I'd like us to make a torch height lifter for small CNC plasma tables: the powered vertical axis that carries the torch, plus a torch holder that gives way in a collision. We'd sell about 1,000 kits a year, through our dealers, to people who build or upgrade a table. The arc voltage controller is a separate purchase. It supplies 24 V at up to 3 A as reversible PWM and reads a plain contact that closes when the torch touches the sheet, all over one four-core cable. A crash signal goes to its own 24 V NPN input.

We need 100 mm of stroke at 2,400 mm/min, with 3 kg on the moving end, holder included, and up to 3 N m of overhang. It must stay put with the power off. Touching off mustn't load the sheet with more than 50 N, or thin stock bows. In a crash the torch should be able to lift 6 mm or tip 4 degrees any way, then come back by itself to within 0.3 mm. It should take torches from 16 mm up to the usual 35 mm barrel. The carriage has two M6 screws, 40 mm apart along the travel. Retracted and without its holder, keep it within 360 mm long, 95 mm wide and 70 mm deep, and the whole kit under 2.5 kg. It lives in sparks and metal dust.

Aim for a works cost of about €240. Dealers do the repairs, so a dead motor has to come out with hand tools without stripping the axis. We have our own mills, lathes, saws and assembly benches. Local suppliers do castings, mouldings, extrusions, sheet metal, springs, heat treatment, grinding and coating, and the usual catalogues cover the rest.

---

**What hangs on the axis**

1. **Load cases.** The payload, slide, ram and nut come to about 3.45 kg, so the drive lifts 34 N. The payload's 30 N acts 100 mm in front of the axis, which gives the 3 N m of overhang. A motor stalled against a hard stop gives the highest thrust, 330 N.

**Keeping the dust out and the length down**

2. **A ram through a round hole.** A carriage running past a slotted cover would be simple, but the slot would be at least 100 mm long and open to the dust. I use a 25 mm ram through a close bush instead. It is hollow, so the 12 mm screw runs inside its 14 mm bore, and a web closes the bore against dust from the torch end.

3. **Motor in line.** Folded alongside, a 37 mm motor would make the 80 mm body 117 mm wide. On top it would make the 60 mm body 97 mm deep. Both break the envelope. In line, the lifter is 91 + 190 + 43 = 324 mm long.

4. **Ears on the slide.** The ball bushings need spacing, but a plain slide long enough for them would add 26 mm to the body. The slide is 33 mm long at the screw, and two ears reach back beside the bearing housing.

**Moving 3 kg and holding it unpowered**

5. **Trapezoidal screw.** A ball screw could run back under the load and would need a brake, which the cost aim does not welcome. A Tr12 x 3 screw has a lead angle of 5.2 degrees. Its tangent, 0.09, is below the 0.15 or so I expect for greased brass on stainless steel.

6. **Gearmotor.** 2,400 mm/min on a 3 mm lead is 800 rpm. A 3,000 rpm, 24 V brushed motor with a 3.75:1 planetary head gives that. At 0.15 N m and 35% efficiency the thrust is 2π x 0.15 x 0.35 / 0.003 = 110 N, against 34 N needed. The arc voltage closes the loop, so there is no encoder.

7. **Thrust and motor changes.** One 608 bearing takes the thrust in its own housing. An Oldham coupling keeps thrust off the gearhead and pulls apart. Gearhead screws reached from inside the body would need the slide down, and with it up only about 8 mm of the screw is exposed to turn by hand. So the gearhead sits on a 4 mm carrier, whose own four screws are reached from outside, beside the motor.

8. **Guides.** Two hardened 8 mm shafts stand 54 mm apart, each with two ball bushings 30.8 mm apart. The overhang loads each bushing with 3 / (2 x 0.0308) = 49 N, against a rating of 260 N. A shaft sees at most 1.5 N m, or 30 MPa. The ram's acetal bush has about 0.15 mm of play and acts as a third guide.

**Finding the sheet gently**

9. **A floating nut.** Sensing the motor's current would be cheap, but the motor could push with up to 330 N before it stalls. Here the slide hangs on the nut. When the torch lands, the slide stops, the nut runs on for up to 7 mm, and a switch on the slide closes after about 1.5 mm. The remaining 5.5 mm take the coast, which I estimate at 4 mm. The sheet carries 33.5 N of hanging weight and up to 5.4 N from the float spring, 39 N in all.

10. **Travel limits.** One cam works two roller switches in the motor's leads, with a diode across each for backing away. The hard stops lie 5 mm beyond the upper limit and 6 mm beyond the lower. The touch lead rolls as a 12 mm radius loop in a trough of the base, below the slide and its cam.

**Yielding in a crash and coming back**

11. **A sprung ring.** A magnetic holder drops off and must be refitted by hand. Here three springs press an 82 mm ring flat on the arm. Each is compressed 12.3 mm at 1.26 N/mm, so together they give 46 N. The ring tips over its rim at 1.7 to 2.1 N m, depending on direction. In touching off, it sees only the weight of slide, ram and arm plus the float spring, about 12 N, and stays seated.

12. **Centring.** Flat faces alone would let the ring return anywhere within its post holes' play. Three ball-ended screws drop into hardened cones. They are set just to touch, so the ring's flat face still carries the preload. Two M8 proximity switches in the ring watch steel plugs in the arm, and at least one loses its plug whichever way the ring tips.

13. **Gripping the torch.** A 120 degree vee and a bowed strap hold barrels from 16 mm up on three lines. Two M4 screws pull 350 N each. The strap then bends with 350 N x 22.5 mm on a 15 x 2 mm section, 790 MPa, so it is hardened 420 stainless steel.

**Making 1,000 a year**

14. **No tooling to pay off.** Cast or extruded pieces would still need their bores and mating faces machined. Most pieces are milled, turned or laser cut.

- Base, end plates, motor carrier, bearing housing, slide, arm and ring: 6061-T6, milled and anodised. The ring starts as a turned blank. Bores that must line up are cut in one set-up.
- Ram: 6061-T6, turned and hard anodised. In steel it would add 0.3 kg and take the kit past 2.5 kg.
- Cover: 0.8 mm steel, laser cut, bent twice and powder coated. It stands up to sparks.
- Screw: 304 stainless steel, turned. Nut: brass, milled and screw cut.
- Ram bush and limit cam: acetal, turned and milled.
- Retainer, bearing cap and nut plates: 304 sheet, laser cut.
- Cone seats: O1, hardened and ground. Post sleeves and sensor plugs: free-cutting steel, turned. Bushing spacers: 6061-T6, turned.
- Bought: gearmotor, coupling, bearings, shafting, switches, diodes, fuse with holder, connector, clips and screws. Springs are coiled to order.

**Assembly and service**

- Screw the carrier to the gearhead. Fit the socket, grommet and gearmotor to the motor plate, then the screw with its bearing, housing and cap.
- Build up the slide with bushings, ram, float spring, nut, retainer, cam and touch switch, and run it onto the screw.
- Push the shafts through and close the frame with the ram plate.
- Put dowels, limit switches and clips on the base, lower the axis onto it and screw it up from behind.
- Wire it, set the limits from the back, test at 24 V and fit the cover.
- Build the holder separately. The buyer clamps it to the ram, fits the proximity switches and puts the fuse in the motor's feed at the controller.
- To change the gearmotor, take off the cover, unsolder the motor's leads, undo the carrier's four screws beside the motor and pull. The carrier and the motor's coupling hub go over to the new one.

**Check against the brief**

- Stroke 100 mm: met, with 111 mm between the hard stops less 5 and 6 mm of overrun.
- Speed 2,400 mm/min: met by calculation at rated motor speed, 3,000 / 3.75 x 3 mm. Lifting takes under a third of the rated thrust, so the motor runs faster still.
- Payload 3 kg, overhang 3 N m: met in drive and guides, with 110 N against 34 N, and 49 N a bushing against 260 N. The holder's grip on the ram is to be tested.
- Holding unpowered: to be tested under vibration, as there is no brake.
- Sheet load 50 N: 39 N at rest; the landing impact and the coast are to be tested.
- Crash yield: lift met, 7.5 mm against 6 mm. Tilt to be tested: the ring has about 5 degrees, but with a 30 mm barrel the strap's screws reach two of the springs just past 4 degrees toward the ram.
- Return within 0.3 mm: to be tested.
- Torches 16 to 35 mm: met. The M4 x 25 strap screws serve 14 to 22 mm, with the strap turned round, and 30 to 38 mm. Barrels between need the two M4 x 16 screws packed with the kit.
- Mounting: met, two M6 threads 40 mm apart, for screws that enter no more than 8 mm.
- Envelope: met, 324 x 84.8 x 60.2 mm over screw heads and label, against 360 x 95 x 70 mm.
- Mass: to be weighed. The estimate is 2.29 kg, which leaves 0.21 kg.
- Controller and four-core cable: met, with two cores for the motor, two for the touch contact, and 2.5 A at stall against 3 A. A stalled motor needs a 0.8 A time-lag fuse at the controller, so the kit includes one, in an in-line holder for the motor's feed.
- Crash input: to be tested. The two switches share one input in parallel. Normally open ones would hold it on while either still saw its plug, so they are of the normally closed type, and the one that loses its plug gives the signal.
- Motor change: to be tested. The carrier's screws are outside the body, so the slide may stand anywhere. They lie 23.3 mm from the axis, and their heads clear the motor by 23.3 - 2.75 - 18.5 = 2 mm.
- Cost: not costed, so the €240 isn't shown. Machining times and suppliers' prices must be added up before release. The plain screw, the motor without encoder or brake, and the absence of dies serve it.

Weak spots still open: there are no seals beyond the bush's sharp edge and the bushings' lips, so life in sparks and metal dust isn't shown. A dust run must settle whether the ram needs a wiper. A run into the lower limit gives no touch signal, so I must ask the controller's maker whether it ends a touch-off that finds no sheet. The M4 spring posts are slender, at an estimated 0.6 of yield sideways, to be worked out for the table's crash load. At full lift the ring meets each post sleeve on a rim only 0.25 mm wide, which calls for a wider sleeve and spring. A crash switch with a cut cable gives no signal. Normally open switches in series would, if the crash input can trip on a lost signal, which is also to be asked.

design.py (build123d, millimetres) builds the pieces and their assembly, and ends with product, the parts list, where each made piece names the folder of its shop programs. Its other words: bodies: what moves as one, the first standing still; joins: how the copies of a body hold; joints: a tree, each at 0 in the pose drawn; after: joints that move first; flexible: thin and springy; stops: copies that meet at the end of a range; couples: gears, screws, belts and cables; followers: pushed along until they touch; springs: their two ends; cables: drawn only; order: each copy with the way it comes from, and how far; show: about six seconds of the product at work; beside: lies by the product; part_of: the larger machine; yearly: how many are made in a year; spec: the ratings, loads, sizes and flows of such a product; turn: leaves its place by turning; drives: what moves each axis; tools: tool points with their payload. Part 1 of 2:

FILE: design.py
from math import acos, cos, radians, sin, tan

from build123d import *


# ---- Standard sizes
PITCH = {2: 0.4, 3: 0.5, 4: 0.7, 5: 0.8, 6: 1, 8: 1, 12: 1}  # M8 and M12 are fine threads
CORE = {2: 1.6, 3: 2.5, 4: 3.3, 5: 4.2, 6: 5, 8: 7, 12: 11}
CLEAR = {3: 3.4, 4: 4.5, 5: 5.5}
COUNTERBORE = {3: (6, 3.5), 4: (8, 4), 5: (9, 6)}  # diameter, depth
NUT = {3: (5.5, 2.4), 4: (7, 3.2)}  # ISO 4032: flats, height
HEX_HEAD_T = 2  # ISO 4017 M3
CAP_HEAD = {2: (3.8, 1.5), 3: (5.5, 2.5), 4: (7, 3), 5: (8.5, 4)}  # ISO 4762: diameter, key
LEAD_IN, EDGE = 0.5, 0.3
SLIP, RUN, PRESS = 0.03, 0.06, 0.04  # on the diameter, taken from or added to the shaft

# ---- Body
LENGTH, WIDTH, HEIGHT, PLATE = 190, 80, 60, 8
AXIS_Z = 33.5
STROKE = 100
UP_OVERRUN, DOWN_OVERRUN = 5, 6  # from limit switch to hard stop; the motor coasts about 4 going down and less going up
COVER_T, COVER_R, COVER_FOOT = 0.8, 0.8, 0.5
COVER_PLAY, COVER_PLAY_L = 0.3, 15  # the end plates fall back from the cover's bends and their coat
INNER_W = WIDTH - 2 * COVER_T
PLATE_FOOT, PLATE_TOP, PLATE_CORNER = PLATE - AXIS_Z, HEIGHT - COVER_T - COVER_PLAY - AXIS_Z, 1.5  # from the screw's axis
COVER_HIGH_Z, COVER_LOW_Z, COVER_LOW_X, COVER_TAP = 40.5, 4.5, (20, LENGTH - 20), 6
COVER_SCREWS = [(x, COVER_HIGH_Z) for x in (PLATE / 2, LENGTH - PLATE / 2)] + [(x, COVER_LOW_Z) for x in COVER_LOW_X]
LABEL_SIDE, LABEL_X, LABEL_T = 50, 103, 0.15
FOOT_SCREW_Y, FOOT_TAP = (-28, 0, 28), 6.5  # three screws under each end plate
DOWEL_Y, DOWEL_D, DOWEL_L, DOWEL_IN, DOWEL_HOLE = (-14, 14), 3, 10, 5, 6
FOOT_SCREWS = [(x, y) for x in (PLATE / 2, LENGTH - PLATE / 2) for y in FOOT_SCREW_Y]
DOWELS = [(PLATE / 2, y) for y in DOWEL_Y]  # under the motor plate; the shafts place the ram plate, whose screws have 0.2 of play each way
MOUNT_PITCH = 40  # machine face: two M6 that enter 8, whose bare threads earth the frame
MOUNTS = [((LENGTH + way * MOUNT_PITCH) / 2, 0) for way in (-1, 1)]

# ---- Gearmotor and connector
GEARHEAD_D, GEARHEAD_L, MOTOR_D, MOTOR_FLANGE_L, CAN_L, END_CAP_L = 36, 19, 37, 3, 53, 12
TIE_R, TIE_SINK = 14.5, 3
TIE_SCREWS = [(TIE_R * cos(radians(a)), TIE_R * sin(radians(a))) for a in (135, -45)]
PILOT_D, PILOT_L, MOTOR_PCD, MOTOR_TAP = 22, 2, 28, 7  # face of a 36 mm planetary gearhead
MOTOR_SCREWS = [(MOTOR_PCD / 2 * cos(radians(a)), MOTOR_PCD / 2 * sin(radians(a))) for a in range(0, 360, 90)]
OUTPUT_D, OUTPUT_L, FLAT = 8, 12, 0.5  # the shaft is ordered cut to length
CARRIER_W, CARRIER_H, CARRIER_T, CARRIER_CORNER = 35, 49, 4, 10  # its screws are reached beside the motor, so the gearmotor comes off by itself wherever the slide stands
CARRIER_SCREWS = [(a * 9, b * 21.5) for a in (-1, 1) for b in (-1, 1)]
SOCKET_AT, SOCKET_D, SOCKET_FLANGE = (27, 15), 12, 2  # GX12 aviation connector; its M12 x 1 screws into the plate, which is too thick for the panel nut
SOCKET_OUT, SOCKET_IN, CUP_END, CUP_PITCH, PLUG_END = 8, 7, 12, 3.5, 31
GROMMET_AT, GROMMET_HOLE = (21, -20.5), 6

# ---- Screw and thrust bearing
COUPLING_D, COUPLING_L, HUB_L, DOG_W, DOG_L, DISC_GAP = 15, 16, 5, 4, 2.2, 0.3  # Oldham coupling: it passes neither thrust nor offset to the gearhead, and pulls apart
COUPLING_X = OUTPUT_L - CARRIER_T - HUB_L
BEARING_BORE, BEARING_D, BEARING_W = 8, 22, 7  # 608
SHOULDER_X = 31
LOCK_NUT_AF, LOCK_NUT_T = 13, 4  # ISO 4035 M8 x 1: clamps the inner ring to the screw's collar
CAP_T, CAP_BORE, CAP_NIP = 2, 18, 0.2  # the cap clamps the outer ring, which stands proud of the housing; its screws take 0.4 N m
HOUSING_W, HOUSING_CORNER, HOUSING_BORE, HOUSING_PITCH, HOUSING_TAP, SPIGOT_D, SPIGOT_L = 28, 6, 17.5, 20, 5.8, 20, 3
HOUSING_L = SHOULDER_X - PLATE - CAP_NIP
HOUSING_SCREWS = [(a * HOUSING_PITCH / 2, b * HOUSING_PITCH / 2) for a in (-1, 1) for b in (-1, 1)]
BEARING_SEAT = SHOULDER_X - BEARING_W - PLATE
KEY_HOLE_D, KEY_HOLE_AT = 4, COUPLING_X + COUPLING_L - HUB_L / 2 - PLATE
JOURNAL_L, UNDERCUT_D, UNDERCUT_W, LOCK_THREAD_END = 6, 6.6, 1.6, SHOULDER_X - COUPLING_X - COUPLING_L
SCREW_D, LEAD, ROOT_D, NUT_BORE, NUT_ROOT_D, FLANK, BACKLASH = 12, 3, 8.5, 9, 12.5, 15, 0.14  # Tr12 x 3, ISO 2904
SCREW_L, COLLAR_L, RUNOUT_END, RUNOUT_D = 138, 3, 8, 8.3  # from the bearing's shoulder
TAIL_D, TAIL_END, TAIL_FLAT_L = 6, LOCK_THREAD_END + HUB_L, 4.5
SCREW_GROOVE = LEAD / 2 - (SCREW_D - LEAD / 2 - ROOT_D) * tan(radians(FLANK))
NUT_GROOVE = SCREW_GROOVE + BACKLASH

# ---- Guides, slide and nut
SHAFT_Y, SHAFT_D, SHAFT_SEAT, SHAFT_TAP = 27, 8, 2, 10
SHAFT_L = LENGTH - 2 * (PLATE - SHAFT_SEAT)
SHAFTS = [(-SHAFT_Y, 0), (SHAFT_Y, 0)]
BUSHING_D, BUSHING_L = 15, 24  # LM8UU, C = 260 N; two on each shaft carry the rated 3 N m of overhang as a couple, with 50 N each
CLIP_GROOVE_D, CLIP_GROOVE_W, CLIP_LAND = 15.7, 1.1, 1  # DIN 472, 15 x 1
EAR_L, EAR_H, EAR_GAP, EAR_RELIEF = 59, 20, 35, 9  # the ears reach back beside the bearing housing; the far one is low, to pass the socket and the limits
SPACER_D, SPACER_BORE, SPACER_L = 14.8, 10, EAR_L - 2 * (CLIP_LAND + CLIP_GROOVE_W + BUSHING_L)
RETAINER_W, RETAINER_H, RETAINER_T, RETAINER_R, RETAINER_BORE, RETAINER_TAP = 33, 23, 2, 2, 13, 7
RETAINER_SCREWS = [(a, b) for a in (-13, 13) for b in (-4, 4)]
SLIDE_X = SHOULDER_X + CAP_T + 3 + UP_OVERRUN + RETAINER_T  # the heads of the housing's M3 screws are the upper stop
SLIDE_L = LENGTH - PLATE - STROKE - DOWN_OVERRUN - SLIDE_X
EAR_START = SLIDE_L - EAR_L
CLIP_GROOVES = (EAR_START + CLIP_LAND, SLIDE_L - CLIP_LAND - CLIP_GROOVE_W)
SPACER_AT = EAR_START + (EAR_L - SPACER_L) / 2
SLIDE_W, SLIDE_FOOT, SLIDE_TOP = 74, -13, 16
WINDOW_W, PASSAGE_D = 20, 16.5
NUT_L, NUT_HEAD_T, NUT_PLAY, NUT_TONGUE, NUT_CORNER, NUT_NOSE_D, NUT_NOSE_EDGE, NUT_MOUTH = 18, 6, 0.2, 23, 1, 16.2, 0.2, 12.8
FLOAT = 7  # the touch contact closes at 1.5, and the other 5.5 take the motor's coast
WINDOW_L = NUT_HEAD_T + FLOAT
FLOAT_SPRING = dict(wire=0.9, outer=16, active_coils=5, free_length=24, fitted_length=17)  # 3 N: it seats the slide on the bench, as its weight does in use

# ---- Ram
RAM_D, RAM_OUT, RAM_HOLE_D, RAM_HOLE_BACK = 25, 43, 5, 13
RAM_X = SLIDE_X + SLIDE_L
RAM_L = LENGTH + RAM_OUT - RAM_X
RAM_BORE, RAM_BORE_DEPTH, RAM_END_DEPTH = 14, 117, 45  # the web between the bores keeps dust off the screw
RAM_SPIGOT_D, RAM_SPIGOT_L, RAM_SOCKET_L, RAM_SCREW_BACK, RAM_FLAT, RAM_FLAT_W = 22, 17, 18, 8, 0.5, 6
SPRING_SEAT = NUT_L + FLOAT_SPRING["fitted_length"] - SLIDE_L  # the nut's nose and the float spring lie in the spigot
BUSH_D, BUSH_FLANGE_D, BUSH_FLANGE_T, BUSH_RECESS_D, BUSH_PRESS = 29, 32, 1.5, 33, 0.09
BUSH_BORE = 25.2  # pressed in, it leaves the coated ram 0.15 of play, and runs dry as a third guide

# ---- Switches and wiring
CAM_AT, CAM_L, CAM_FACE, CAM_BACK, CAM_RISE, CAM_ANGLE, CAM_TAP = 17, 21, 4.5, -30, 4.5, 30, 9  # its crest holds a limit open through the whole overrun
CAM_Z = PLATE + 1
CAM_T = AXIS_Z + SLIDE_FOOT - CAM_Z
CAM_TAIL, CAM_TAIL_W, CAM_BLEND, CAM_CLIP_TAP = -39, 14, 5.5, 8  # the tail carries the moving end of the touch lead
CAM_RAMP = CAM_RISE / tan(radians(CAM_ANGLE))
CAM_SCREWS = [(-4, -15), (4, -15)]
LIMIT_BODY, LIMIT_HOLES = (27.8, 15.9, 10.3), [(11.1, -5.15), (-11.1, 5.15)]  # V-type microswitch
LIMIT_HINGE, ROLLER_AT, ROLLER_D, LIMIT_FREE, LIMIT_TRIP = (9, 9.5), (-25, 3), 4.8, 8, 4.5  # the cam lifts the roller 1.3 past the trip
TAB_END, TAB_T, TAB_W, TAB_NC, TAB_NO, TAB_COM = 22, 0.5, 4.8, 3.5, -2.5, -11
DIODE_D, DIODE_L, DIODE_LEAD, DIODE_OFF = 5.3, 9.5, 1.3, 5  # DO-201
LIMIT_Y = 20
TRIPPED = Vector(*ROLLER_AT).rotate(Axis.Z, -LIMIT_TRIP) + Vector(*LIMIT_HINGE)
LIMIT_OFFSET = round(CAM_RAMP - CAM_L / 2 - TRIPPED.X - (ROLLER_D / 2 - (LIMIT_Y - TRIPPED.Y - CAM_FACE) * cos(radians(CAM_ANGLE))) / sin(radians(CAM_ANGLE)), 1)
UP_X, DOWN_X = SLIDE_X + CAM_AT + LIMIT_OFFSET, SLIDE_X + CAM_AT + STROKE - LIMIT_OFFSET
LIMIT_PIVOTS, LIMIT_SCREWS = ([(x + way * a, LIMIT_Y - b) for x, way in ((UP_X, 1), (DOWN_X, -1))] for a, b in LIMIT_HOLES)
LIMIT_SET = 1.5  # each limit swings on one screw, so far either way at the other; both are tightened from the back, with the cam on the roller
LIMIT_WAYS = [(Vector(*screw) - Vector(*pivot)).normalized().rotate(Axis.Z, 90) for pivot, screw in zip(LIMIT_PIVOTS, LIMIT_SCREWS)]
LIMIT_SINK, NUT_PLATE_W, NUT_PLATE_T = 4.5, 7, 2
NUT_PLATE_PITCH = (Vector(*LIMIT_HOLES[0]) - Vector(*LIMIT_HOLES[1])).length
TOUCH_BODY, TOUCH_HOLES, TOUCH_TAB_PITCH, TOUCH_TAB_END = (20, 10, 6.4), [(-4.75, -2.2), (4.75, -2.2)], 8, 8  # KW12 microswitch
TOUCH_HINGE, TOUCH_TIP, TOUCH_TIP_D, TOUCH_FREE, TOUCH_HELD = (8, 6), (-25, 0.6), 2.4, 11, 3
TOUCH_AT, TOUCH_TAP = (-25, -15), 4.5  # across and along the slide
STRIKER_AT = (-6.5, SLIDE_TOP + TOUCH_BODY[2] / 2)  # it holds the lever down and leaves it as the nut floats, so no overrun loads the switch
STRIKER_FACE = TOUCH_AT[1] + TOUCH_HINGE[1] + Vector(*TOUCH_TIP).rotate(Axis.Z, -TOUCH_HELD).Y + TOUCH_TIP_D / 2
TOUCH_SCREWS = [(TOUCH_AT[0] - a, TOUCH_AT[1] + b) for a, b in TOUCH_HOLES]
CLIP_Y, CLIP_REACH, CLIP_T, CLIP_CHANNEL = 29, 6.5, 1, 3.5
CLIPS = {(45, CLIP_Y): 0, (109, CLIP_Y): 0, (18, 0): 90}  # place: turn
MOTOR_WIRE, SIGNAL_WIRE = 1.5, 1.1
# The touch lead, a twin flex on edge, lies in a trough of the base as a rolling loop, below all that moves; in use it hangs plumb.
# Its bend of R12, 11 times its thickness, rolls from wall to wall at half the slide's speed, and stays 10 from either sleeve.
TROUGH_X, TROUGH_Y, TROUGH_W, TROUGH_DEPTH, TROUGH_CORNER = (10, 170), -18, 25, 4.5, 5.5
TROUGH_FLOOR = PLATE - TROUGH_DEPTH
LOOP_X, LOOP_R = 99, (TROUGH_W - SIGNAL_WIRE) / 2
FIXED_CLIP, MOVING_CLIP = (76, -15), (26, -20)
GRIP_D, GRIP_BORE, GRIP_BACK, GRIP_OUT = 3.9, 2.3, 4, 10  # at each end a clip squeezes a soft sleeve on the lead

# ---- Torch holder
HOLDER = Location((38, -99, 0), (0, 0, 2))
RING_D, ARM_T, ARM_BORE, ARM_W, ARM_L, ARM_BLEND = 82, 12, 56, 48, 129, 8
CLAMP_AT, RELIEF_AT, RELIEF_D, SLIT, PINCH_AT = 100, 76, 11, 5, 121
RING_T, RING_H, SADDLE_D, SADDLE_FACE, OPENING_D, OPENING_AT = 10, 39.5, 55, 4, 41, -5
VEE_SLOPE, VEE_ROOT_R = 30, 7.5  # the saddle's bore runs out into two lands, on which a torch cannot swivel
RING_Z = ARM_T  # the ring lies flat on the arm, so it tips over its rim whichever way it is pushed
RING_TOP = RING_Z + RING_T
RING_PCD = 70
POSTS, SEATS, SENSORS = ([(RING_PCD / 2 * cos(radians(a)), RING_PCD / 2 * sin(radians(a))) for a in angles] for angles in ((45, 180, -45), (0, 135, -135), (90, -90)))
POST_HEAD_Z, WASHER_T, LEVEL_L = 46, 0.8, 20  # the posts' height sets the ring's preload: 46 N, which holds 1.7 to 2.1 N m
POST_HOLE, RING_LIFT, RING_TILT = 6.3, 7.5, 5  # wide holes let the ring tilt
SLEEVE_D, SLEEVE_BORE, SLEEVE_FLANGE_D, SLEEVE_FLANGE_T = 6.8, 4.2, 9, 1
SLEEVE_L = POST_HEAD_Z - WASHER_T - RING_TOP - RING_LIFT
SPRING_TOP = POST_HEAD_Z - WASHER_T - SLEEVE_FLANGE_T
RING_SPRING = dict(wire=0.9, outer=9, active_coils=10, free_length=34.5, fitted_length=SPRING_TOP - RING_TOP)
SEAT_D, SEAT_L, SEAT_MOUTH, SEAT_HOLE, SEAT_SINK = 9, 6, 7, 2, 2.65  # each ball end is run down until it touches its cone, and locked: they centre the ring and carry none of it
TARGET_D, TARGET_L, KNOCK_OUT_D = SEAT_D, SEAT_L, 4
TORCH_MAX = 38  # 22 to 38, and 12 to 22 with the strap turned round
TORCH_AT = OPENING_AT + (OPENING_D - TORCH_MAX) / 2 / cos(radians(VEE_SLOPE))
STRAP_T, STRAP_W, STRAP_H, STRAP_R, STRAP_ANGLE, STRAP_FLANK = 2, 56, 15, 3, 46, 2.1
STRAP_PITCH, STRAP_Z = 45, 38
STRAP_SAG = (TORCH_MAX / 2 + STRAP_T + STRAP_R) * (1 - cos(radians(STRAP_ANGLE))) + STRAP_FLANK * sin(radians(STRAP_ANGLE))
STRAP_CHORD = (TORCH_MAX / 2 + STRAP_T + STRAP_R) * sin(radians(STRAP_ANGLE)) + STRAP_FLANK * cos(radians(STRAP_ANGLE))
STRAP_AT = TORCH_AT - TORCH_MAX / 2 + STRAP_SAG
STRAP_TRAVEL = SADDLE_FACE - STRAP_AT
# The strap's screws point at two springs, so they are short and end inside the saddle when open
STRAP_SCREW_L, STRAP_SCREW_TRAVEL = 25, 8.7  # for torches of 30 to 38 and 14 to 22; M4 x 16 take 22 to 30 and 12 to 14

SENSOR_D, SENSOR_L, SENSOR_CABLE, MARKER_D, SENSOR_NUT_AF, SENSOR_NUT_T = 8, 30, 3.5, 4, 11, 3  # M8 x 1 barrel, IEC 60947-5-2
LOOSE_SENSORS = [((1.5, -191), 132), ((5, -227), 237)]  # cable end, heading
LOOSE_NUTS = [(131, -160), (124, -172), (127.5, -199), (120.5, -210.5)]
LOOSE_WASHERS = [(116.5, -160), (113, -198.5)]
LOOSE_STRAP_SCREWS = [(145, -176), (145, -188)]
FUSE_D, FUSE_L, FUSE_AT = 13, 42, (130, -240)  # in-line holder for a 5 x 20 fuse

ON_FLOOR = (Align.CENTER, Align.CENTER, Align.MIN)


def section(points):
    """Half section of a round piece, from (radius, z) corners."""
    with BuildSketch(Plane.XZ) as half:
        with BuildLine():
            Polyline(*points, close=True)
        make_face()
    return half.sketch


def ring_section(bore, outside, start, end, inner=0.0, outer=0.0):
    """Half section of a ring, with chamfers inside and outside."""
    r, big = bore / 2, outside / 2
    corners = [(r, start + inner), (r + inner, start), (big - outer, start), (big, start + outer), (big, end - outer), (big - outer, end), (r + inner, end), (r, end - inner)]
    return section(list(dict.fromkeys(corners)))


def hole_form(points):
    with BuildPart() as form:
        revolve(section(points), Axis.Z)
    return form.part


def point_of(d):
    """Length of a 140 degree drill point."""
    return d / 2 * tan(radians(20))


def core_depth(size, depth):
    return depth + 2 * PITCH[size]


def tapped(size, depth):
    """A blind tapped hole, down from z = 0."""
    r, core, end = size / 2, CORE[size] / 2, core_depth(size, depth)
    return hole_form([(0, 0), (r, 0), (r, -depth), (core, -depth), (core, -end), (0, -end - point_of(CORE[size]))])


def seat(d, depth, lead=LEAD_IN):
    """A flat-bottomed bore with a lead-in, down from z = 0."""
    return hole_form([(0, 0), (d / 2 + lead, 0), (d / 2, -lead), (d / 2, -depth), (0, -depth)])


def dowel_hole(d, depth):
    """Reamed to its depth, over a drilled hole that goes 1 further."""
    pilot = DOWEL_D / 2 - 0.1
    return hole_form([(0, 0), (d / 2 + EDGE, 0), (d / 2, -EDGE), (d / 2, -depth), (pilot, -depth), (pilot, -depth - 1), (0, -depth - 1 - point_of(2 * pilot))])


def facing(origin, normal):
    return Plane(origin=origin, z_dir=normal).location


def thread_turn(root_r, open_r, width):
    """One turn of a trapezoidal groove, which starts on +x at z = 0."""
    mouth = width / 2 + abs(open_r - root_r) * tan(radians(FLANK))
    with BuildPart() as turn:
        with BuildLine() as path:
            Helix(LEAD, LEAD, root_r)
        sweep(section([(root_r, -width / 2), (open_r, -mouth), (open_r, mouth), (root_r, width / 2)]), path.line, is_frenet=True)
    return turn.part


def end_plate_outline():
    with BuildSketch() as outline:
        side = [(INNER_W / 2, PLATE_FOOT), (INNER_W / 2, PLATE_TOP - COVER_PLAY_L), (INNER_W / 2 - COVER_PLAY, PLATE_TOP)]
        with BuildLine():
            Polyline(*side, *[(-a, b) for a, b in reversed(side)], close=True)
        make_face()
        fillet(outline.vertices().group_by(Axis.Y)[-1], PLATE_CORNER)
    return outline.sketch


def end_plate():
    """What both end plates share. The outer face is z = 0, and the screw's axis is z."""
    with BuildPart() as plate:
        extrude(end_plate_outline(), PLATE)
        with Locations([facing((a, b, 0), (0, 0, -1)) for a, b in SHAFTS]):
            CounterBoreHole(CLEAR[4] / 2, COUNTERBORE[4][0] / 2, COUNTERBORE[4][1], PLATE)
        with Locations([(a, b, PLATE) for a, b in SHAFTS]):
            add(seat(SHAFT_D, SHAFT_SEAT, EDGE), mode=Mode.SUBTRACT)
        with Locations([facing((a, PLATE_FOOT, PLATE / 2), (0, -1, 0)) for a in FOOT_SCREW_Y]):
            add(tapped(3, FOOT_TAP), mode=Mode.SUBTRACT)
        with Locations([facing((way * INNER_W / 2, COVER_HIGH_Z - AXIS_Z, PLATE / 2), (way, 0, 0)) for way in (-1, 1)]):
            add(tapped(3, COVER_TAP), mode=Mode.SUBTRACT)
    return plate.part


# ---- Made pieces: frame
def trough_outline():
    with BuildSketch(Plane.XY.offset(PLATE)) as outline:
        with Locations((TROUGH_X[0], TROUGH_Y)):
            RectangleRounded(TROUGH_X[1] - TROUGH_X[0], TROUGH_W, TROUGH_CORNER, align=(Align.MIN, Align.CENTER))
    return outline.sketch


def make_base_plate():
    with BuildPart() as base:
        with BuildSketch():
            Rectangle(LENGTH, INNER_W, align=(Align.MIN, Align.CENTER))
        extrude(amount=PLATE)
        with Locations([facing((x, y, 0), (0, 0, -1)) for x, y in FOOT_SCREWS]):
            CounterBoreHole(CLEAR[3] / 2, COUNTERBORE[3][0] / 2, COUNTERBORE[3][1], PLATE)
        with Locations([(x, y, PLATE) for x, y in DOWELS]):
            add(dowel_hole(DOWEL_D - 0.02, DOWEL_IN), mode=Mode.SUBTRACT)
        with Locations(MOUNTS):
            Hole(6 / 2)
        extrude(trough_outline(), -TROUGH_DEPTH, mode=Mode.SUBTRACT)
        with Locations(*CLIPS, FIXED_CLIP):
            Hole(3 / 2)
        with Locations([facing((x, y, 0), (0, 0, -1)) for x, y in LIMIT_PIVOTS]):
            CounterBoreHole(CLEAR[3] / 2, COUNTERBORE[3][0] / 2, LIMIT_SINK, PLATE)
        for width, depth in ((CLEAR[3], PLATE), (COUNTERBORE[3][0], LIMIT_SINK)):
            with BuildSketch():
                for at, way in zip(LIMIT_SCREWS, LIMIT_WAYS):
                    SlotCenterPoint(at, Vector(*at) + way * LIMIT_SET, width)
            extrude(amount=depth, mode=Mode.SUBTRACT)
        with Locations([facing((x, way * INNER_W / 2, COVER_LOW_Z), (0, way, 0)) for x in COVER_LOW_X for way in (-1, 1)]):
            add(tapped(3, COVER_TAP), mode=Mode.SUBTRACT)
    return base.part


def make_motor_plate():
    with BuildPart() as plate:
        add(end_plate())
        with Locations((0, 0, PLATE)):
            add(seat(SPIGOT_D, PLATE, EDGE), mode=Mode.SUBTRACT)
            with Locations(HOUSING_SCREWS):
                add(tapped(3, HOUSING_TAP), mode=Mode.SUBTRACT)
        with Locations([facing((a, PLATE_FOOT, PLATE / 2), (0, -1, 0)) for a in DOWEL_Y]):
            add(dowel_hole(DOWEL_D + 0.02, DOWEL_HOLE), mode=Mode.SUBTRACT)
        with Locations([facing((a, b, 0), (0, 0, -1)) for a, b in MOTOR_SCREWS]):
            add(seat(*COUNTERBORE[3], EDGE), mode=Mode.SUBTRACT)
        with Locations(CARRIER_SCREWS):
            Hole(3 / 2)
        with Locations(SOCKET_AT):
            Hole(SOCKET_D / 2)
        with Locations(GROMMET_AT):
            Hole(GROMMET_HOLE / 2)
    return plate.part


def make_motor_carrier():
    """The heads of the gearhead's screws stand on its inner face, in pockets of the motor plate."""
    with BuildPart() as carrier:
        with BuildSketch():
            RectangleRounded(CARRIER_W, CARRIER_H, CARRIER_CORNER)
            Circle(PILOT_D / 2, mode=Mode.SUBTRACT)
            with Locations(MOTOR_SCREWS + CARRIER_SCREWS):
                Circle(CLEAR[3] / 2, mode=Mode.SUBTRACT)
        extrude(amount=CARRIER_T)
    return carrier.part


def make_ram_plate():
    with BuildPart() as plate:
        add(end_plate())
        Hole(BUSH_D / 2)
        with Locations((0, 0, PLATE)):
            add(seat(BUSH_RECESS_D, BUSH_FLANGE_T, EDGE), mode=Mode.SUBTRACT)
        with Locations((0, 0, PLATE - BUSH_FLANGE_T)):
            add(seat(BUSH_D, PLATE), mode=Mode.SUBTRACT)
    return plate.part


def make_cover():
    with BuildPart() as cover:
        with BuildSketch(Plane.YZ) as outside:
            with Locations((0, COVER_FOOT)):
                Rectangle(WIDTH, HEIGHT - COVER_FOOT, align=(Align.CENTER, Align.MIN))
            fillet(outside.vertices().group_by(Axis.Y)[-1], COVER_R + COVER_T)
        extrude(amount=LENGTH)
        with BuildSketch(Plane.YZ) as inside:
            Rectangle(INNER_W, HEIGHT - COVER_T, align=(Align.CENTER, Align.MIN))
            fillet(inside.vertices().group_by(Axis.Y)[-1], COVER_R)
        extrude(amount=LENGTH, mode=Mode.SUBTRACT)
        with BuildSketch(Plane.XZ):
            with Locations(COVER_SCREWS):
                Circle(CLEAR[3] / 2)
        extrude(amount=WIDTH, both=True, mode=Mode.SUBTRACT)
    return cover.part


def make_guide_shaft():
    with BuildPart() as shaft:
        Cylinder(SHAFT_D / 2, SHAFT_L, align=ON_FLOOR)  # ground shafting, g6
        chamfer(shaft.edges().filter_by(GeomType.CIRCLE), LEAD_IN)
        with Locations(facing((0, 0, 0), (0, 0, -1)), (0, 0, SHAFT_L)):
            add(tapped(4, SHAFT_TAP), mode=Mode.SUBTRACT)
    return shaft.part


def make_ram_bush():
    """The outer edge of its bore is left sharp, and wipes the ram."""
    with BuildPart() as bush:
        revolve(ring_section(0, BUSH_D + BUSH_PRESS, 0, PLATE, outer=LEAD_IN), Axis.Z)
        Cylinder(BUSH_FLANGE_D / 2, BUSH_FLANGE_T, align=ON_FLOOR)
        with Locations(facing((0, 0, 0), (0, 0, -1))):
            add(seat(BUSH_BORE, PLATE), mode=Mode.SUBTRACT)
    return bush.part


# ---- Made pieces: drive
def housing_square():
    with BuildSketch() as outline:
        RectangleRounded(HOUSING_W, HOUSING_W, HOUSING_CORNER)
    return outline.sketch


def housing_section(bore):
    with BuildSketch() as outline:
        add(housing_square())
        Circle(bore / 2, mode=Mode.SUBTRACT)
        with Locations(HOUSING_SCREWS):
            Circle(CLEAR[3] / 2, mode=Mode.SUBTRACT)
    return outline.sketch


def make_bearing_housing():
    with BuildPart() as housing:
        extrude(housing_section(HOUSING_BORE), HOUSING_L)
        revolve(ring_section(HOUSING_BORE, SPIGOT_D - SLIP, -SPIGOT_L, 1, outer=EDGE), Axis.Z)
        with Locations((0, 0, HOUSING_L)):
            add(seat(BEARING_D, HOUSING_L - BEARING_SEAT, EDGE), mode=Mode.SUBTRACT)
        with Locations(facing((0, HOUSING_W / 2, KEY_HOLE_AT), (0, 1, 0))):
            Hole(KEY_HOLE_D / 2, HOUSING_W / 2)
    return housing.part


def make_bearing_cap():
    with BuildPart() as cap:
        extrude(housing_section(CAP_BORE), CAP_T)
    return cap.part


def make_lead_screw():
    tail, journal, undercut, crest, runout = (TAIL_D - SLIP) / 2, BEARING_BORE / 2, UNDERCUT_D / 2, SCREW_D / 2, RUNOUT_D / 2
    groove, taper = -JOURNAL_L - UNDERCUT_W, crest - runout
    turn = thread_turn(ROOT_D / 2, crest + 0.2, SCREW_GROOVE)
    with BuildPart() as screw:
        revolve(section([(0, RUNOUT_END), (crest, RUNOUT_END), (crest, SCREW_L - taper), (runout, SCREW_L), (0, SCREW_L)]), Axis.Z)
        for z in range(SLIDE_X - SHOULDER_X - 2 * LEAD, SCREW_L + LEAD, LEAD):
            with Locations((0, 0, z)):
                add(turn, mode=Mode.SUBTRACT)
        revolve(section([(0, -TAIL_END), (tail - EDGE, -TAIL_END), (tail, EDGE - TAIL_END), (tail, -LOCK_THREAD_END), (journal - LEAD_IN, -LOCK_THREAD_END),
                         (journal, LEAD_IN - LOCK_THREAD_END), (journal, groove), (undercut, groove), (undercut, -JOURNAL_L), (journal, -JOURNAL_L), (journal, 0),
                         (crest, 0), (crest, COLLAR_L), (runout, COLLAR_L), (runout, RUNOUT_END), (0, RUNOUT_END)]), Axis.Z)
        with Locations((0, TAIL_D / 2 - FLAT, -TAIL_END)):
            Box(TAIL_D, TAIL_D, TAIL_FLAT_L, align=(Align.CENTER, Align.MIN, Align.MIN), mode=Mode.SUBTRACT)
    return screw.part


def nut_head_outline():
    with BuildSketch() as outline:
        Rectangle(WINDOW_W - NUT_PLAY, NUT_TONGUE, align=(Align.CENTER, Align.MIN))
        fillet(outline.vertices().group_by(Axis.Y)[-1], NUT_CORNER)
        Circle((WINDOW_W - NUT_PLAY) / 2)
    return outline.sketch


def make_drive_nut():
    """The head's flat sides key it in the slide, and its tongue carries the touch switch's striker."""
    turn = thread_turn(NUT_ROOT_D / 2, NUT_BORE / 2 - 0.2, NUT_GROOVE)
    with BuildPart() as nut:
        extrude(nut_head_outline(), NUT_HEAD_T)
        Cylinder(NUT_NOSE_D / 2, NUT_L, align=ON_FLOOR)
        chamfer(nut.edges().group_by(Axis.Z)[-1], NUT_NOSE_EDGE)
        with Locations(STRIKER_AT):
            Hole(3 / 2)
        Hole(NUT_BORE / 2)
        for z in range(-LEAD, NUT_L + LEAD, LEAD):
            with Locations((0, 0, z - LEAD / 2)):
                add(turn, mode=Mode.SUBTRACT)
        with Locations(facing((0, 0, 0), (0, 0, -1)), (0, 0, NUT_L)):
            add(hole_form([(0, 0), (NUT_MOUTH / 2, 0), (0, -NUT_MOUTH / 2)]), mode=Mode.SUBTRACT)
    return nut.part


# ---- Made pieces: slide
def make_slide():
    side, ear = SLIDE_W / 2, EAR_H / 2
    with BuildPart() as slide:
        with BuildSketch(Plane.XY.offset(EAR_START)):
            Polygon((-side, SLIDE_FOOT), (EAR_RELIEF, SLIDE_FOOT), (EAR_RELIEF, -ear), (side, -ear), (side, ear), (EAR_GAP / 2, ear), (EAR_GAP / 2, SLIDE_TOP), (-side, SLIDE_TOP), align=None)
        extrude(amount=EAR_L)
        Box(EAR_GAP, 2 * SLIDE_TOP, -EAR_START, align=(Align.CENTER, Align.CENTER, Align.MAX), mode=Mode.SUBTRACT)
        with BuildSketch():
            Circle(WINDOW_W / 2)
            Rectangle(WINDOW_W, SLIDE_TOP, align=(Align.CENTER, Align.MIN))
        extrude(amount=WINDOW_L, mode=Mode.SUBTRACT)
        Hole(PASSAGE_D / 2)
        with Locations((0, 0, SLIDE_L)):
            add(seat(RAM_SPIGOT_D, RAM_SOCKET_L), mode=Mode.SUBTRACT)
        with Locations([facing((a, b, z), (0, 0, way)) for a, b in SHAFTS for z, way in ((EAR_START, -1), (SLIDE_L, 1))]):
            add(seat(BUSHING_D, EAR_L / 2, EDGE), mode=Mode.SUBTRACT)
        with Locations([(a, b, z) for a, b in SHAFTS for z in CLIP_GROOVES]):
            Cylinder(CLIP_GROOVE_D / 2, CLIP_GROOVE_W, align=ON_FLOOR, mode=Mode.SUBTRACT)
        with Locations([facing((a, b, 0), (0, 0, -1)) for a, b in RETAINER_SCREWS]):
            add(tapped(3, RETAINER_TAP), mode=Mode.SUBTRACT)
        with Locations([facing((a, SLIDE_TOP, z), (0, 1, 0)) for a, z in TOUCH_SCREWS]):
            add(tapped(2, TOUCH_TAP), mode=Mode.SUBTRACT)
        with Locations([facing((a, SLIDE_FOOT, CAM_AT + z), (0, -1, 0)) for z, a in CAM_SCREWS]):
            add(tapped(3, CAM_TAP), mode=Mode.SUBTRACT)
        with Locations(facing((0, SLIDE_TOP, SLIDE_L - RAM_SCREW_BACK), (0, 1, 0))):
            Hole(5 / 2, SLIDE_TOP)
    return slide.part


def make_bushing_spacer():
    with BuildPart() as spacer:
        revolve(ring_section(SPACER_BORE, SPACER_D, 0, SPACER_L), Axis.Z)
    return spacer.part


def retainer_outline():
    with BuildSketch() as outline:
        RectangleRounded(RETAINER_W, RETAINER_H, RETAINER_R)
        Circle(RETAINER_BORE / 2, mode=Mode.SUBTRACT)
        with Locations(RETAINER_SCREWS):
            Circle(CLEAR[3] / 2, mode=Mode.SUBTRACT)
    return outline.sketch


def make_nut_retainer():
    with BuildPart() as retainer:
        extrude(retainer_outline(), RETAINER_T)
    return retainer.part


def cam_outline():
    crook = (-CAM_L / 2, CAM_BACK + CAM_TAIL_W)
    with BuildSketch() as outline:
        with BuildLine():
            Polyline((CAM_TAIL, CAM_BACK), (CAM_L / 2, CAM_BACK), (CAM_L / 2, CAM_FACE - CAM_RISE), (CAM_L / 2 - CAM_RAMP, CAM_FACE),
                     (CAM_RAMP - CAM_L / 2, CAM_FACE), (-CAM_L / 2, CAM_FACE - CAM_RISE), crook, (CAM_TAIL, crook[1]), close=True)
        make_face()
        fillet(outline.vertices().sort_by_distance(crook)[0], CAM_BLEND)
    return outline.sketch


def make_limit_cam():
    with BuildPart() as cam:
        extrude(cam_outline(), CAM_T)
        with Locations([facing((x, y, 0), (0, 0, -1)) for x, y in CAM_SCREWS]):
            CounterBoreHole(CLEAR[3] / 2, COUNTERBORE[3][0] / 2, COUNTERBORE[3][1], CAM_T)
        with Locations(facing((MOVING_CLIP[0] - SLIDE_X - CAM_AT, MOVING_CLIP[1], 0), (0, 0, -1))):
            add(tapped(3, CAM_CLIP_TAP), mode=Mode.SUBTRACT)
    return cam.part


def nut_plate_outline():
    with BuildSketch() as outline:
        SlotCenterToCenter(NUT_PLATE_PITCH, NUT_PLATE_W)
    return outline.sketch


def make_nut_plate():
    with BuildPart() as plate:
        extrude(nut_plate_outline(), NUT_PLATE_T)
        with GridLocations(NUT_PLATE_PITCH, 0, 2, 1):
            Hole(3 / 2)
    return plate.part


def make_ram():
    r, spigot, bore = (RAM_D - RUN) / 2, (RAM_SPIGOT_D - SLIP) / 2, RAM_BORE / 2
    inner, outer, point = RAM_BORE_DEPTH - RAM_SPIGOT_L, RAM_L - RAM_END_DEPTH, point_of(RAM_BORE)
    with BuildPart() as ram:
        revolve(section([(0, inner + point), (bore, inner), (bore, -RAM_SPIGOT_L), (spigot - LEAD_IN, -RAM_SPIGOT_L),
                         (spigot, LEAD_IN - RAM_SPIGOT_L), (spigot, 0), (r, 0), (r, RAM_L - 2 * LEAD_IN), (r - 2 * LEAD_IN, RAM_L),
                         (bore + LEAD_IN, RAM_L), (bore, RAM_L - LEAD_IN), (bore, outer), (0, outer - point)]), Axis.Z)
        with Locations(facing((0, 0, -RAM_SPIGOT_L), (0, 0, -1))):
            add(seat(PASSAGE_D, RAM_SPIGOT_L + SPRING_SEAT), mode=Mode.SUBTRACT)
        with Locations((0, RAM_SPIGOT_D / 2 - RAM_FLAT, -RAM_SCREW_BACK)):
            Box(RAM_SPIGOT_D, RAM_SPIGOT_D, RAM_FLAT_W, align=(Align.CENTER, Align.MIN, Align.CENTER), mode=Mode.SUBTRACT)
        with Locations(facing((0, RAM_D / 2, RAM_L - RAM_HOLE_BACK), (0, 1, 0))):
            add(seat(RAM_HOLE_D, RAM_D / 2, 2 * LEAD_IN), mode=Mode.SUBTRACT)
    return ram.part


def coil_spring(wire, outer, fitted_length, **_):
    with BuildPart() as spring:
        revolve(ring_section(outer - 2 * wire, outer, 0, fitted_length), Axis.Z)
    return spring.part


def make_float_spring():
    return coil_spring(**FLOAT_SPRING)


# ---- Made pieces: torch holder
def arm_outline():
    with BuildSketch() as outline:
        Circle(RING_D / 2)
        Rectangle(ARM_L, ARM_W, align=(Align.MIN, Align.CENTER))
        fillet(outline.vertices().filter_by_position(Axis.X, 1, RING_D / 2), ARM_BLEND)
    return outline.sketch


def make_torch_arm():
    with BuildPart() as arm:
        extrude(arm_outline(), ARM_T)
        Hole(ARM_BORE / 2)
        with Locations((CLAMP_AT, 0, ARM_T)):
            add(seat(RAM_D, ARM_T), mode=Mode.SUBTRACT)
        with BuildSketch():
            with Locations((RELIEF_AT, 0)):
                Circle(RELIEF_D / 2)
                Rectangle(ARM_L, SLIT, align=(Align.MIN, Align.CENTER))
        extrude(amount=ARM_T, mode=Mode.SUBTRACT)
        with Locations(facing((PINCH_AT, -ARM_W / 2, ARM_T / 2), (0, -1, 0))):
            CounterBoreHole(CLEAR[5] / 2, COUNTERBORE[5][0] / 2, COUNTERBORE[5][1], ARM_W / 2)
            Hole(5 / 2)
        with Locations(POSTS):
            Hole(4 / 2)
        with Locations([(x, y, ARM_T) for x, y in SEATS]):
            add(seat(SEAT_D, SEAT_L, EDGE), mode=Mode.SUBTRACT)
        with Locations([(x, y, ARM_T) for x, y in SENSORS]):
            add(seat(TARGET_D, TARGET_L, EDGE), mode=Mode.SUBTRACT)
        with Locations(SEATS + SENSORS):
            Hole(KNOCK_OUT_D / 2)
    return arm.part


def opening_outline():
    root = OPENING_AT + (OPENING_D / 2 - VEE_ROOT_R) / cos(radians(VEE_SLOPE))
    wide, narrow = ([Vector(x, 0) + Vector(r, 0).rotate(Axis.Z, way * VEE_SLOPE) for way in (1, -1)] for x, r in ((OPENING_AT, OPENING_D / 2), (root, VEE_ROOT_R)))
    with BuildSketch() as outline:
        with BuildLine():
            ThreePointArc(wide[0], (OPENING_AT - OPENING_D / 2, 0), wide[1])
            Line(wide[1], narrow[1])
            ThreePointArc(narrow[1], (root + VEE_ROOT_R, 0), narrow[0])
            Line(narrow[0], wide[0])
        make_face()
    return outline.sketch


def saddle_outline():
    with BuildSketch(Plane.XY.offset(RING_T)) as outline:
        Circle(SADDLE_D / 2)
        with Locations((SADDLE_FACE, 0)):
            Rectangle(SADDLE_D, SADDLE_D, align=(Align.MIN, Align.CENTER), mode=Mode.INTERSECT)
        add(opening_outline(), mode=Mode.SUBTRACT)
    return outline.sketch


def make_floating_ring():
    with BuildPart() as ring:
        Cylinder(RING_D / 2, RING_T, align=ON_FLOOR)
        chamfer(ring.edges().filter_by(GeomType.CIRCLE), EDGE)
        extrude(opening_outline(), RING_T, mode=Mode.SUBTRACT)
        extrude(saddle_outline(), RING_H - RING_T)
        chamfer(ring.edges().group_by(Axis.Z)[-1], LEAD_IN)
        with Locations(POSTS):
            Hole(POST_HOLE / 2)
        with Locations(SEATS):
            Hole(4 / 2)
        with Locations([(x, y, RING_T) for x, y in SENSORS]):
            add(seat(SENSOR_D, RING_T, EDGE), mode=Mode.SUBTRACT)
        with BuildSketch(Plane.YZ):
            with Locations([(way * STRAP_PITCH / 2, STRAP_Z - RING_Z) for way in (-1, 1)]):
                Circle(4 / 2)
        extrude(amount=SADDLE_D / 2, mode=Mode.SUBTRACT)
    return ring.part


def make_torch_strap():
    """The faces of its ears toward the saddle lie in x = 0."""
    bow, knee = (TORCH_MAX + STRAP_T) / 2, STRAP_R + STRAP_T / 2
    with BuildPart() as strap:
        with BuildSketch():
            with BuildLine():
                ear = Line((-STRAP_T / 2, -STRAP_W / 2), (-STRAP_T / 2, -STRAP_CHORD))
                first = JernArc(ear @ 1, ear % 1, knee, STRAP_ANGLE)
                out = PolarLine(first @ 1, STRAP_FLANK, 90 + STRAP_ANGLE)
                middle = JernArc(out @ 1, out % 1, bow, -2 * STRAP_ANGLE)
                back = PolarLine(middle @ 1, STRAP_FLANK, 90 - STRAP_ANGLE)
                second = JernArc(back @ 1, back % 1, knee, STRAP_ANGLE)
                Line(second @ 1, (-STRAP_T / 2, STRAP_W / 2))
            trace(line_width=STRAP_T)
        extrude(amount=STRAP_H / 2, both=True)
        with BuildSketch(Plane.YZ):
            with GridLocations(STRAP_PITCH, 0, 2, 1):
                Circle(CLEAR[4] / 2)
        extrude(amount=-STRAP_T, mode=Mode.SUBTRACT)
    return strap.part


def make_ring_spring():
    return coil_spring(**RING_SPRING)


def make_post_sleeve():
    """Centres a ring spring, and stops the ring before the coils close."""
    with BuildPart() as sleeve:
        revolve(ring_section(SLEEVE_BORE, SLEEVE_D, 0, SLEEVE_L), Axis.Z)
        revolve(ring_section(SLEEVE_BORE, SLEEVE_FLANGE_D, SLEEVE_L - SLEEVE_FLANGE_T, SLEEVE_L), Axis.Z)
    return sleeve.part


def make_cone_seat():
    with BuildPart() as cone:
        revolve(ring_section(SEAT_HOLE, SEAT_D + PRESS, 0, SEAT_L, outer=EDGE), Axis.Z)
        with Locations((0, 0, SEAT_L)):
            CounterSinkHole(SEAT_HOLE / 2, SEAT_MOUTH / 2, counter_sink_angle=90)
    return cone.part


def make_sensor_target():
    with BuildPart() as target:
        Cylinder((TARGET_D + PRESS) / 2, TARGET_L, align=ON_FLOOR)
        chamfer(target.edges().group_by(Axis.Z)[0], LEAD_IN)
    return target.part


# ---- Bought units
def make_gearhead():
    with BuildPart() as head:
        revolve(ring_section(OUTPUT_D + 0.1, GEARHEAD_D, -GEARHEAD_L, 0, outer=EDGE), Axis.Z)
        revolve(ring_section(OUTPUT_D + 0.1, PILOT_D - SLIP, -1, PILOT_L, outer=EDGE), Axis.Z)
        revolve(ring_section(0, MOTOR_D, -GEARHEAD_L - MOTOR_FLANGE_L, -GEARHEAD_L, outer=EDGE), Axis.Z)
        with Locations(MOTOR_SCREWS):
            add(tapped(3, MOTOR_TAP), mode=Mode.SUBTRACT)
    return head.part


def make_motor():
    with BuildPart() as can:
        revolve(ring_section(0, MOTOR_D, -CAN_L, 0, outer=EDGE), Axis.Z)
    return can.part


def make_motor_end_cap():
    with BuildPart() as cap:
        revolve(ring_section(0, MOTOR_D, 0, END_CAP_L, outer=LEAD_IN), Axis.Z)
        with Locations([facing((a, b, 0), (0, 0, -1)) for a, b in TIE_SCREWS]):
            CounterBoreHole(3 / 2, COUNTERBORE[3][0] / 2, TIE_SINK, END_CAP_L)
        with PolarLocations(13, 3, 100):
            Hole(1, 3)
        revolve(ring_section(4, 7, 0, 1.5), Axis.Z, mode=Mode.SUBTRACT)
    return cap.part


def make_output_shaft():
    with BuildPart() as shaft:
        revolve(ring_section(0, OUTPUT_D - SLIP, 0.1 - GEARHEAD_L, OUTPUT_L, outer=LEAD_IN), Axis.Z)
        with Locations((0, OUTPUT_D / 2 - FLAT, OUTPUT_L - HUB_L)):
            Box(OUTPUT_D, OUTPUT_D, OUTPUT_L, align=(Align.CENTER, Align.MIN, Align.MIN), mode=Mode.SUBTRACT)
    return shaft.part


def make_coupling_hub(bore, dog_angle):
    with BuildPart() as hub:
        with BuildSketch(Plane.XY.offset(HUB_L)):
            Circle(COUPLING_D / 2)
            Rectangle(COUPLING_D, DOG_W, rotation=dog_angle, mode=Mode.INTERSECT)
        extrude(amount=DOG_L)
        Cylinder(COUPLING_D / 2, HUB_L, align=ON_FLOOR)
        with Locations(facing((0, 0, 0), (0, 0, -1))):
            add(seat(bore, HUB_L + DOG_L, EDGE), mode=Mode.SUBTRACT)
        with Locations(facing((0, COUPLING_D / 2, HUB_L / 2), (0, 1, 0))):
            Hole(3 / 2, COUPLING_D / 2)
    return hub.part


def make_coupling_disc():
    half = COUPLING_L / 2 - HUB_L - DISC_GAP
    with BuildPart() as disc:
        Cylinder(COUPLING_D / 2, 2 * half)
        with Locations(Location((0, 0, -half)), Location((0, 0, half), (0, 0, 90))):
            Box(2 * COUPLING_D, DOG_W, 2 * DOG_L, mode=Mode.SUBTRACT)
    return disc.part


def make_socket():
    with BuildPart() as socket:
        revolve(ring_section(0, SOCKET_D, -SOCKET_OUT, SOCKET_IN, outer=LEAD_IN), Axis.Z)
        revolve(ring_section(0, 16, -SOCKET_FLANGE, 0, outer=EDGE), Axis.Z)
        with BuildSketch(Plane.XY.offset(-SOCKET_OUT)):
            Circle(4.6)
            with GridLocations(CUP_PITCH, CUP_PITCH, 2, 2):
                Circle(0.5, mode=Mode.SUBTRACT)
            with Locations((0, 4.6)):
                Circle(0.7, mode=Mode.SUBTRACT)
        extrude(amount=6, mode=Mode.SUBTRACT)
        with BuildSketch(Plane.XY.offset(SOCKET_IN)):
            with GridLocations(CUP_PITCH, CUP_PITCH, 2, 2):
                Circle(0.8)
        extrude(amount=CUP_END - SOCKET_IN)
    return socket.part


def make_plug():
    """Keyed insert, knurled coupling ring, tapered shell and two-screw cable clamp. z = 0 is the panel."""
    with BuildPart() as plug:
        revolve(section([(0, -3), (4.5, -3), (4.5, -SOCKET_OUT), (SOCKET_D / 2, -SOCKET_OUT), (SOCKET_D / 2, -3), (7, -3), (7.3, -3.3), (7.3, -7), (7.8, -7.5), (7.8, -12),
                         (7.3, -12.5), (6, -12.5), (6, -13.5), (6.8, -13.5), (6.8, -19), (6, -23), (4.4, -26), (4.4, -PLUG_END), (3, -PLUG_END), (3, -20), (0, -20)]), Axis.Z)
        with BuildSketch(Plane.XY.offset(-SOCKET_OUT)):
            with GridLocations(CUP_PITCH, CUP_PITCH, 2, 2):
                Circle(0.5)
            with Locations((0, 4.6)):
                Circle(0.8)
        extrude(amount=5, mode=Mode.SUBTRACT)
        with BuildSketch(Plane.XY.offset(-13)):
            with PolarLocations(7.9, 16):
                Rectangle(0.7, 0.7, rotation=45)
        extrude(amount=6, mode=Mode.SUBTRACT)
        with Locations((0, 0, 2.2 - PLUG_END)):
            with GridLocations(0, 11, 1, 2):
                Box(3, 4, 4.4)
        with BuildSketch(Plane.YZ):
            with Locations((-5.8, 2.2 - PLUG_END), (5.8, 2.2 - PLUG_END)):
                Circle(1.6)
        extrude(amount=-3.2)
        with BuildSketch(Plane.YZ.offset(-5)):
            with Locations((0, -21)):
                Circle(1.4)
                Rectangle(0.5, 3, mode=Mode.SUBTRACT)
        extrude(amount=-2.2)
    return plug.part


def make_grommet():
    with BuildPart() as grommet:
        revolve(section([(2, -1.5), (3.5, -1.5), (4, -1), (4, 0), (GROMMET_HOLE / 2, 0), (GROMMET_HOLE / 2, PLATE), (3.5, PLATE), (2.8, PLATE + 1.5), (2, PLATE + 1.5)]), Axis.Z)
    return grommet.part


def switch_case(size, holes, hole_d, hinge):
    """A microswitch's case, centred, with the cheeks of its lever's pivot and the well of its button on +y."""
    with BuildPart() as case:
        with BuildSketch():
            RectangleRounded(size[0], size[1], 1)
            with Locations((hinge[0], hinge[1] - 0.5)):
                Rectangle(3, 3.6)
            with Locations(hinge):
                Circle(0.55, mode=Mode.SUBTRACT)
            with Locations(holes):
                Circle(hole_d / 2, mode=Mode.SUBTRACT)
        extrude(amount=size[2] / 2, both=True)
        with Locations((hinge[0], size[1] / 2)):
            Box(4, 4, 4.2, align=(Align.CENTER, Align.MIN, Align.CENTER), mode=Mode.SUBTRACT)
        with Locations((hinge[0] - 5, size[1] / 2)):
            Box(3.4, 4, 4.4, mode=Mode.SUBTRACT)
    return case.part


def switch_lever(tip, tip_d):
    """A microswitch's lever with its button and roller, along -x from the pivot."""
    with BuildPart() as lever:
        with BuildSketch():
            Circle(0.8)
            Rectangle(-tip[0], 0.4, align=(Align.MAX, Align.CENTER))
            with Locations((-5, 0)):
                Rectangle(2, 2.6, align=(Align.CENTER, Align.MAX))
            with Locations((tip[0], -0.2)):
                Rectangle(2, tip[1], align=(Align.CENTER, Align.MIN))
            with Locations(tip):
                Circle(tip_d / 2)
        extrude(amount=2, both=True)
        Cylinder(0.5, 6.4)
    return lever.part


def make_limit_switch():
    with BuildPart() as switch:
        add(switch_case(LIMIT_BODY, LIMIT_HOLES, 3.2, LIMIT_HINGE))
        with BuildSketch():
            with Locations([(TAB_END, y) for y in (TAB_NC, TAB_NO, TAB_COM)]):
                Rectangle(TAB_END, TAB_T, align=(Align.MAX, Align.CENTER))
            Rectangle(TAB_T, -TAB_COM, align=(Align.MIN, Align.MAX))
        extrude(amount=TAB_W / 2, both=True)
    return switch.part


def make_limit_lever():
    return switch_lever(ROLLER_AT, ROLLER_D)


def make_touch_switch():
    with BuildPart() as switch:
        add(switch_case(TOUCH_BODY, TOUCH_HOLES, 2.3, TOUCH_HINGE))
        with Locations([(k * TOUCH_TAB_PITCH, 0) for k in (-1, 0, 1)]):
            Box(TAB_T, TOUCH_TAB_END, 3, align=(Align.CENTER, Align.MAX, Align.CENTER))
    return switch.part


def make_touch_lever():
    return switch_lever(TOUCH_TIP, TOUCH_TIP_D)


def make_diode():
    """Its leads are bent to lie on a limit switch's COM and NC tabs."""
    span, leg = (TAB_NC - TAB_COM) / 2, DIODE_OFF + 4
    with BuildPart() as diode:
        with BuildLine() as leads:
            FilletPolyline((-leg, -span), (0, -span), (0, span), (-leg, span), radius=1.5)
        with BuildSketch(Plane.YZ.offset(-leg)):
            with Locations((-span, 0)):
                Circle(DIODE_LEAD / 2)
        sweep(path=leads.line)
        Cylinder(DIODE_D / 2, DIODE_L, rotation=(90, 0, 0))
    return diode.part

def make_wire_clip():
    with BuildPart() as clip:
        with BuildSketch(Plane.YZ):
            with Locations((0.5, 0)):
                Rectangle(8, CLIP_T, align=(Align.CENTER, Align.MIN))
            with Locations((CLIP_REACH, 0)):
                RectangleRounded(CLIP_CHANNEL + 2 * CLIP_T, 2 * (CLIP_CHANNEL + CLIP_T), 1.5)
                RectangleRounded(CLIP_CHANNEL, 2 * CLIP_CHANNEL, 0.5, mode=Mode.SUBTRACT)
            Rectangle(20, 5, align=(Align.CENTER, Align.MAX), mode=Mode.SUBTRACT)
        extrude(amount=3.5, both=True)
        Hole(CLEAR[3] / 2)
    return clip.part


def make_warning_label():
    with BuildPart() as label:
        with BuildSketch() as triangle:
            RegularPolygon(LABEL_SIDE / 2 / cos(radians(30)), 3, rotation=180)
            fillet(triangle.vertices(), 0.5)
        extrude(amount=LABEL_T)
    return label.part


def make_fuse_holder():
    with BuildPart() as holder:
        revolve(ring_section(0, FUSE_D, 0, FUSE_L, outer=1), Axis.Z)
    return holder.part


def make_proximity_switch():
    with BuildPart() as sensor:
        revolve(ring_section(0, SENSOR_D, 0, SENSOR_L - 0.5, outer=EDGE), Axis.Z)
        revolve(ring_section(0, SENSOR_D - 1.2, 0, SENSOR_L, outer=0.2), Axis.Z)
    return sensor.part


# ---- Standard parts
def shank(d, length):
    tip = 0.45 * d / 4
    return section([(0, -length), (d / 2 - tip, -length), (d / 2, tip - length), (d / 2, 0), (0, 0)])


def hexagon(flats, z):
    with BuildSketch(Plane.XY.offset(z)) as sketch:
        RegularPolygon(flats / 2, 6, major_radius=False)
    return sketch.sketch


def make_cap_screw(d, length):
    head, key = CAP_HEAD[d]
    with BuildPart() as screw:
        Cylinder(head / 2, d, align=ON_FLOOR)
        chamfer(screw.edges().group_by(Axis.Z)[-1], d / 10)
        revolve(shank(d, length), Axis.Z)
        extrude(hexagon(key, d), -0.55 * d, mode=Mode.SUBTRACT)
    return screw.part


def make_ball_end_screw(d, length):
    with BuildPart() as screw:
        add(make_cap_screw(d, length / 2))
        Cylinder(d / 2, length - d / 2, align=(Align.CENTER, Align.CENTER, Align.MAX))
        with Locations((0, 0, d / 2 - length)):
            Sphere(d / 2, arc_size2=0, align=None)
    return screw.part


def make_button_screw(length):
    with BuildPart() as screw:
        Cylinder(5.7 / 2, 1.65, align=ON_FLOOR)
        fillet(screw.edges().group_by(Axis.Z)[-1], 1.4)
        revolve(shank(3, length), Axis.Z)
        extrude(hexagon(2, 1.65), -1.1, mode=Mode.SUBTRACT)
    return screw.part


def make_pan_screw(length):
    with BuildPart() as screw:
        Cylinder(5.6 / 2, 2.4, align=ON_FLOOR)
        fillet(screw.edges().group_by(Axis.Z)[-1], 1.3)
        revolve(shank(3, length), Axis.Z)
        with BuildSketch(Plane.XY.offset(2.4)):
            Rectangle(2.8, 0.7)
            Rectangle(0.7, 2.8)
        extrude(amount=-1.5, mode=Mode.SUBTRACT)
    return screw.part


def make_set_screw(d, length):
    with BuildPart() as screw:
        revolve(shank(d, length), Axis.Z)
        extrude(hexagon(d / 2, 0), -2, mode=Mode.SUBTRACT)
    return screw.part


def make_nut(d, flats, height):
    with BuildPart() as nut:
        extrude(hexagon(flats, 0), height)
        revolve(ring_section(d, 1.2 * flats, 0, height, outer=0.11 * flats), Axis.Z, mode=Mode.INTERSECT)
    return nut.part


def make_hex_screw(length):
    with BuildPart() as screw:
        extrude(hexagon(NUT[3][0], 0), HEX_HEAD_T)
        revolve(ring_section(0, 1.2 * NUT[3][0], 0, HEX_HEAD_T, outer=0.4), Axis.Z, mode=Mode.INTERSECT)
        revolve(shank(3, length), Axis.Z)
    return screw.part


def make_plain_ring(bore, outside, width, inner=0.0, outer=0.0):
    with BuildPart() as ring:
        revolve(ring_section(bore, outside, 0, width, inner, outer), Axis.Z)
    return ring.part


def make_toothed_washer():
    with BuildPart() as washer:
        with BuildSketch():
            Circle(7)
            Circle(5.6, mode=Mode.SUBTRACT)
            with PolarLocations(5, 8):
                Rectangle(1.6, 0.8)
        extrude(amount=0.8)
    return washer.part


def make_bushing_circlip():
    with BuildPart() as clip:
        with BuildSketch():
            Circle(CLIP_GROOVE_D / 2)
            Circle(6.2, mode=Mode.SUBTRACT)
            Rectangle(5, CLIP_GROOVE_D, align=(Align.CENTER, Align.MIN), mode=Mode.SUBTRACT)
            with PolarLocations(5.9, 2, 65, 50, endpoint=True):
                Circle(1.5)
                Circle(0.8, mode=Mode.SUBTRACT)
        extrude(amount=1)
    return clip.part


# ---- Places
def along(x, across=0.0, up=0.0, way=1):
    """At x, beside and above the screw's axis, with the piece's z along the stroke and its y upward."""
    return Plane(origin=(x, across, AXIS_Z + up), x_dir=(0, way, 0), z_dir=(way, 0, 0)).location


def spot(place, *point):
    return list((place * Pos(*point)).position)


def heading(degrees):
    return Vector(cos(radians(degrees)), sin(radians(degrees)), 0)


LIMITS = [Location((UP_X, LIMIT_Y, PLATE + LIMIT_BODY[2] / 2), (180, 0, 0)), Location((DOWN_X, LIMIT_Y, PLATE + LIMIT_BODY[2] / 2), (0, 0, 180))]
TOUCH = Plane(origin=(SLIDE_X + TOUCH_AT[1], TOUCH_AT[0], AXIS_Z + SLIDE_TOP + TOUCH_BODY[2] / 2), x_dir=(0, -1, 0), z_dir=(0, 0, 1)).location
LOOP_CLIPS = [Location((*FIXED_CLIP, TROUGH_FLOOR)), Location((*MOVING_CLIP, CAM_Z), (180, 0, 0))]
STRAP_HOLES = [HOLDER * facing((STRAP_AT - STRAP_T, way * STRAP_PITCH / 2, STRAP_Z), (-1, 0, 0)) for way in (-1, 1)]
ARM_WAY, ARM_ACROSS = list(HOLDER.x_axis.direction), list(HOLDER.y_axis.direction)
MOTOR_END = -(CARRIER_T + GEARHEAD_L + MOTOR_FLANGE_L + CAN_L + END_CAP_L)


# ---- Wiring
def run(body, corners, radius):
    """A wire's points and directions along straight runs joined by bends."""
    corners = [Vector(*c) for c in corners]
    ways = [(b - a).normalized() for a, b in zip(corners, corners[1:])]
    points = [(corners[0], ways[0])]
    for corner, before, after in zip(corners[1:], ways, ways[1:]):
        back = radius * tan(acos(before.dot(after)) / 2)
        points += [(corner - before * back, before), (corner + after * back, after)]
    return [[body, list(p), list(d)] for p, d in points + [(corners[-1], ways[-1])]]


def curve(points):
    """A loose cable's points, each directed from the one before to the one after."""
    points = [Vector(*p) for p in points]
    ways = [(b - a).normalized() for a, b in zip(points, points[1:])]
    return [["frame", list(p), list((a + b).normalized())] for p, a, b in zip(points, ways[:1] + ways, ways + ways[-1:])]


def cup(across, up):
    return CUP_END, SOCKET_AT[0] + across * CUP_PITCH / 2, AXIS_Z + SOCKET_AT[1] + up * CUP_PITCH / 2
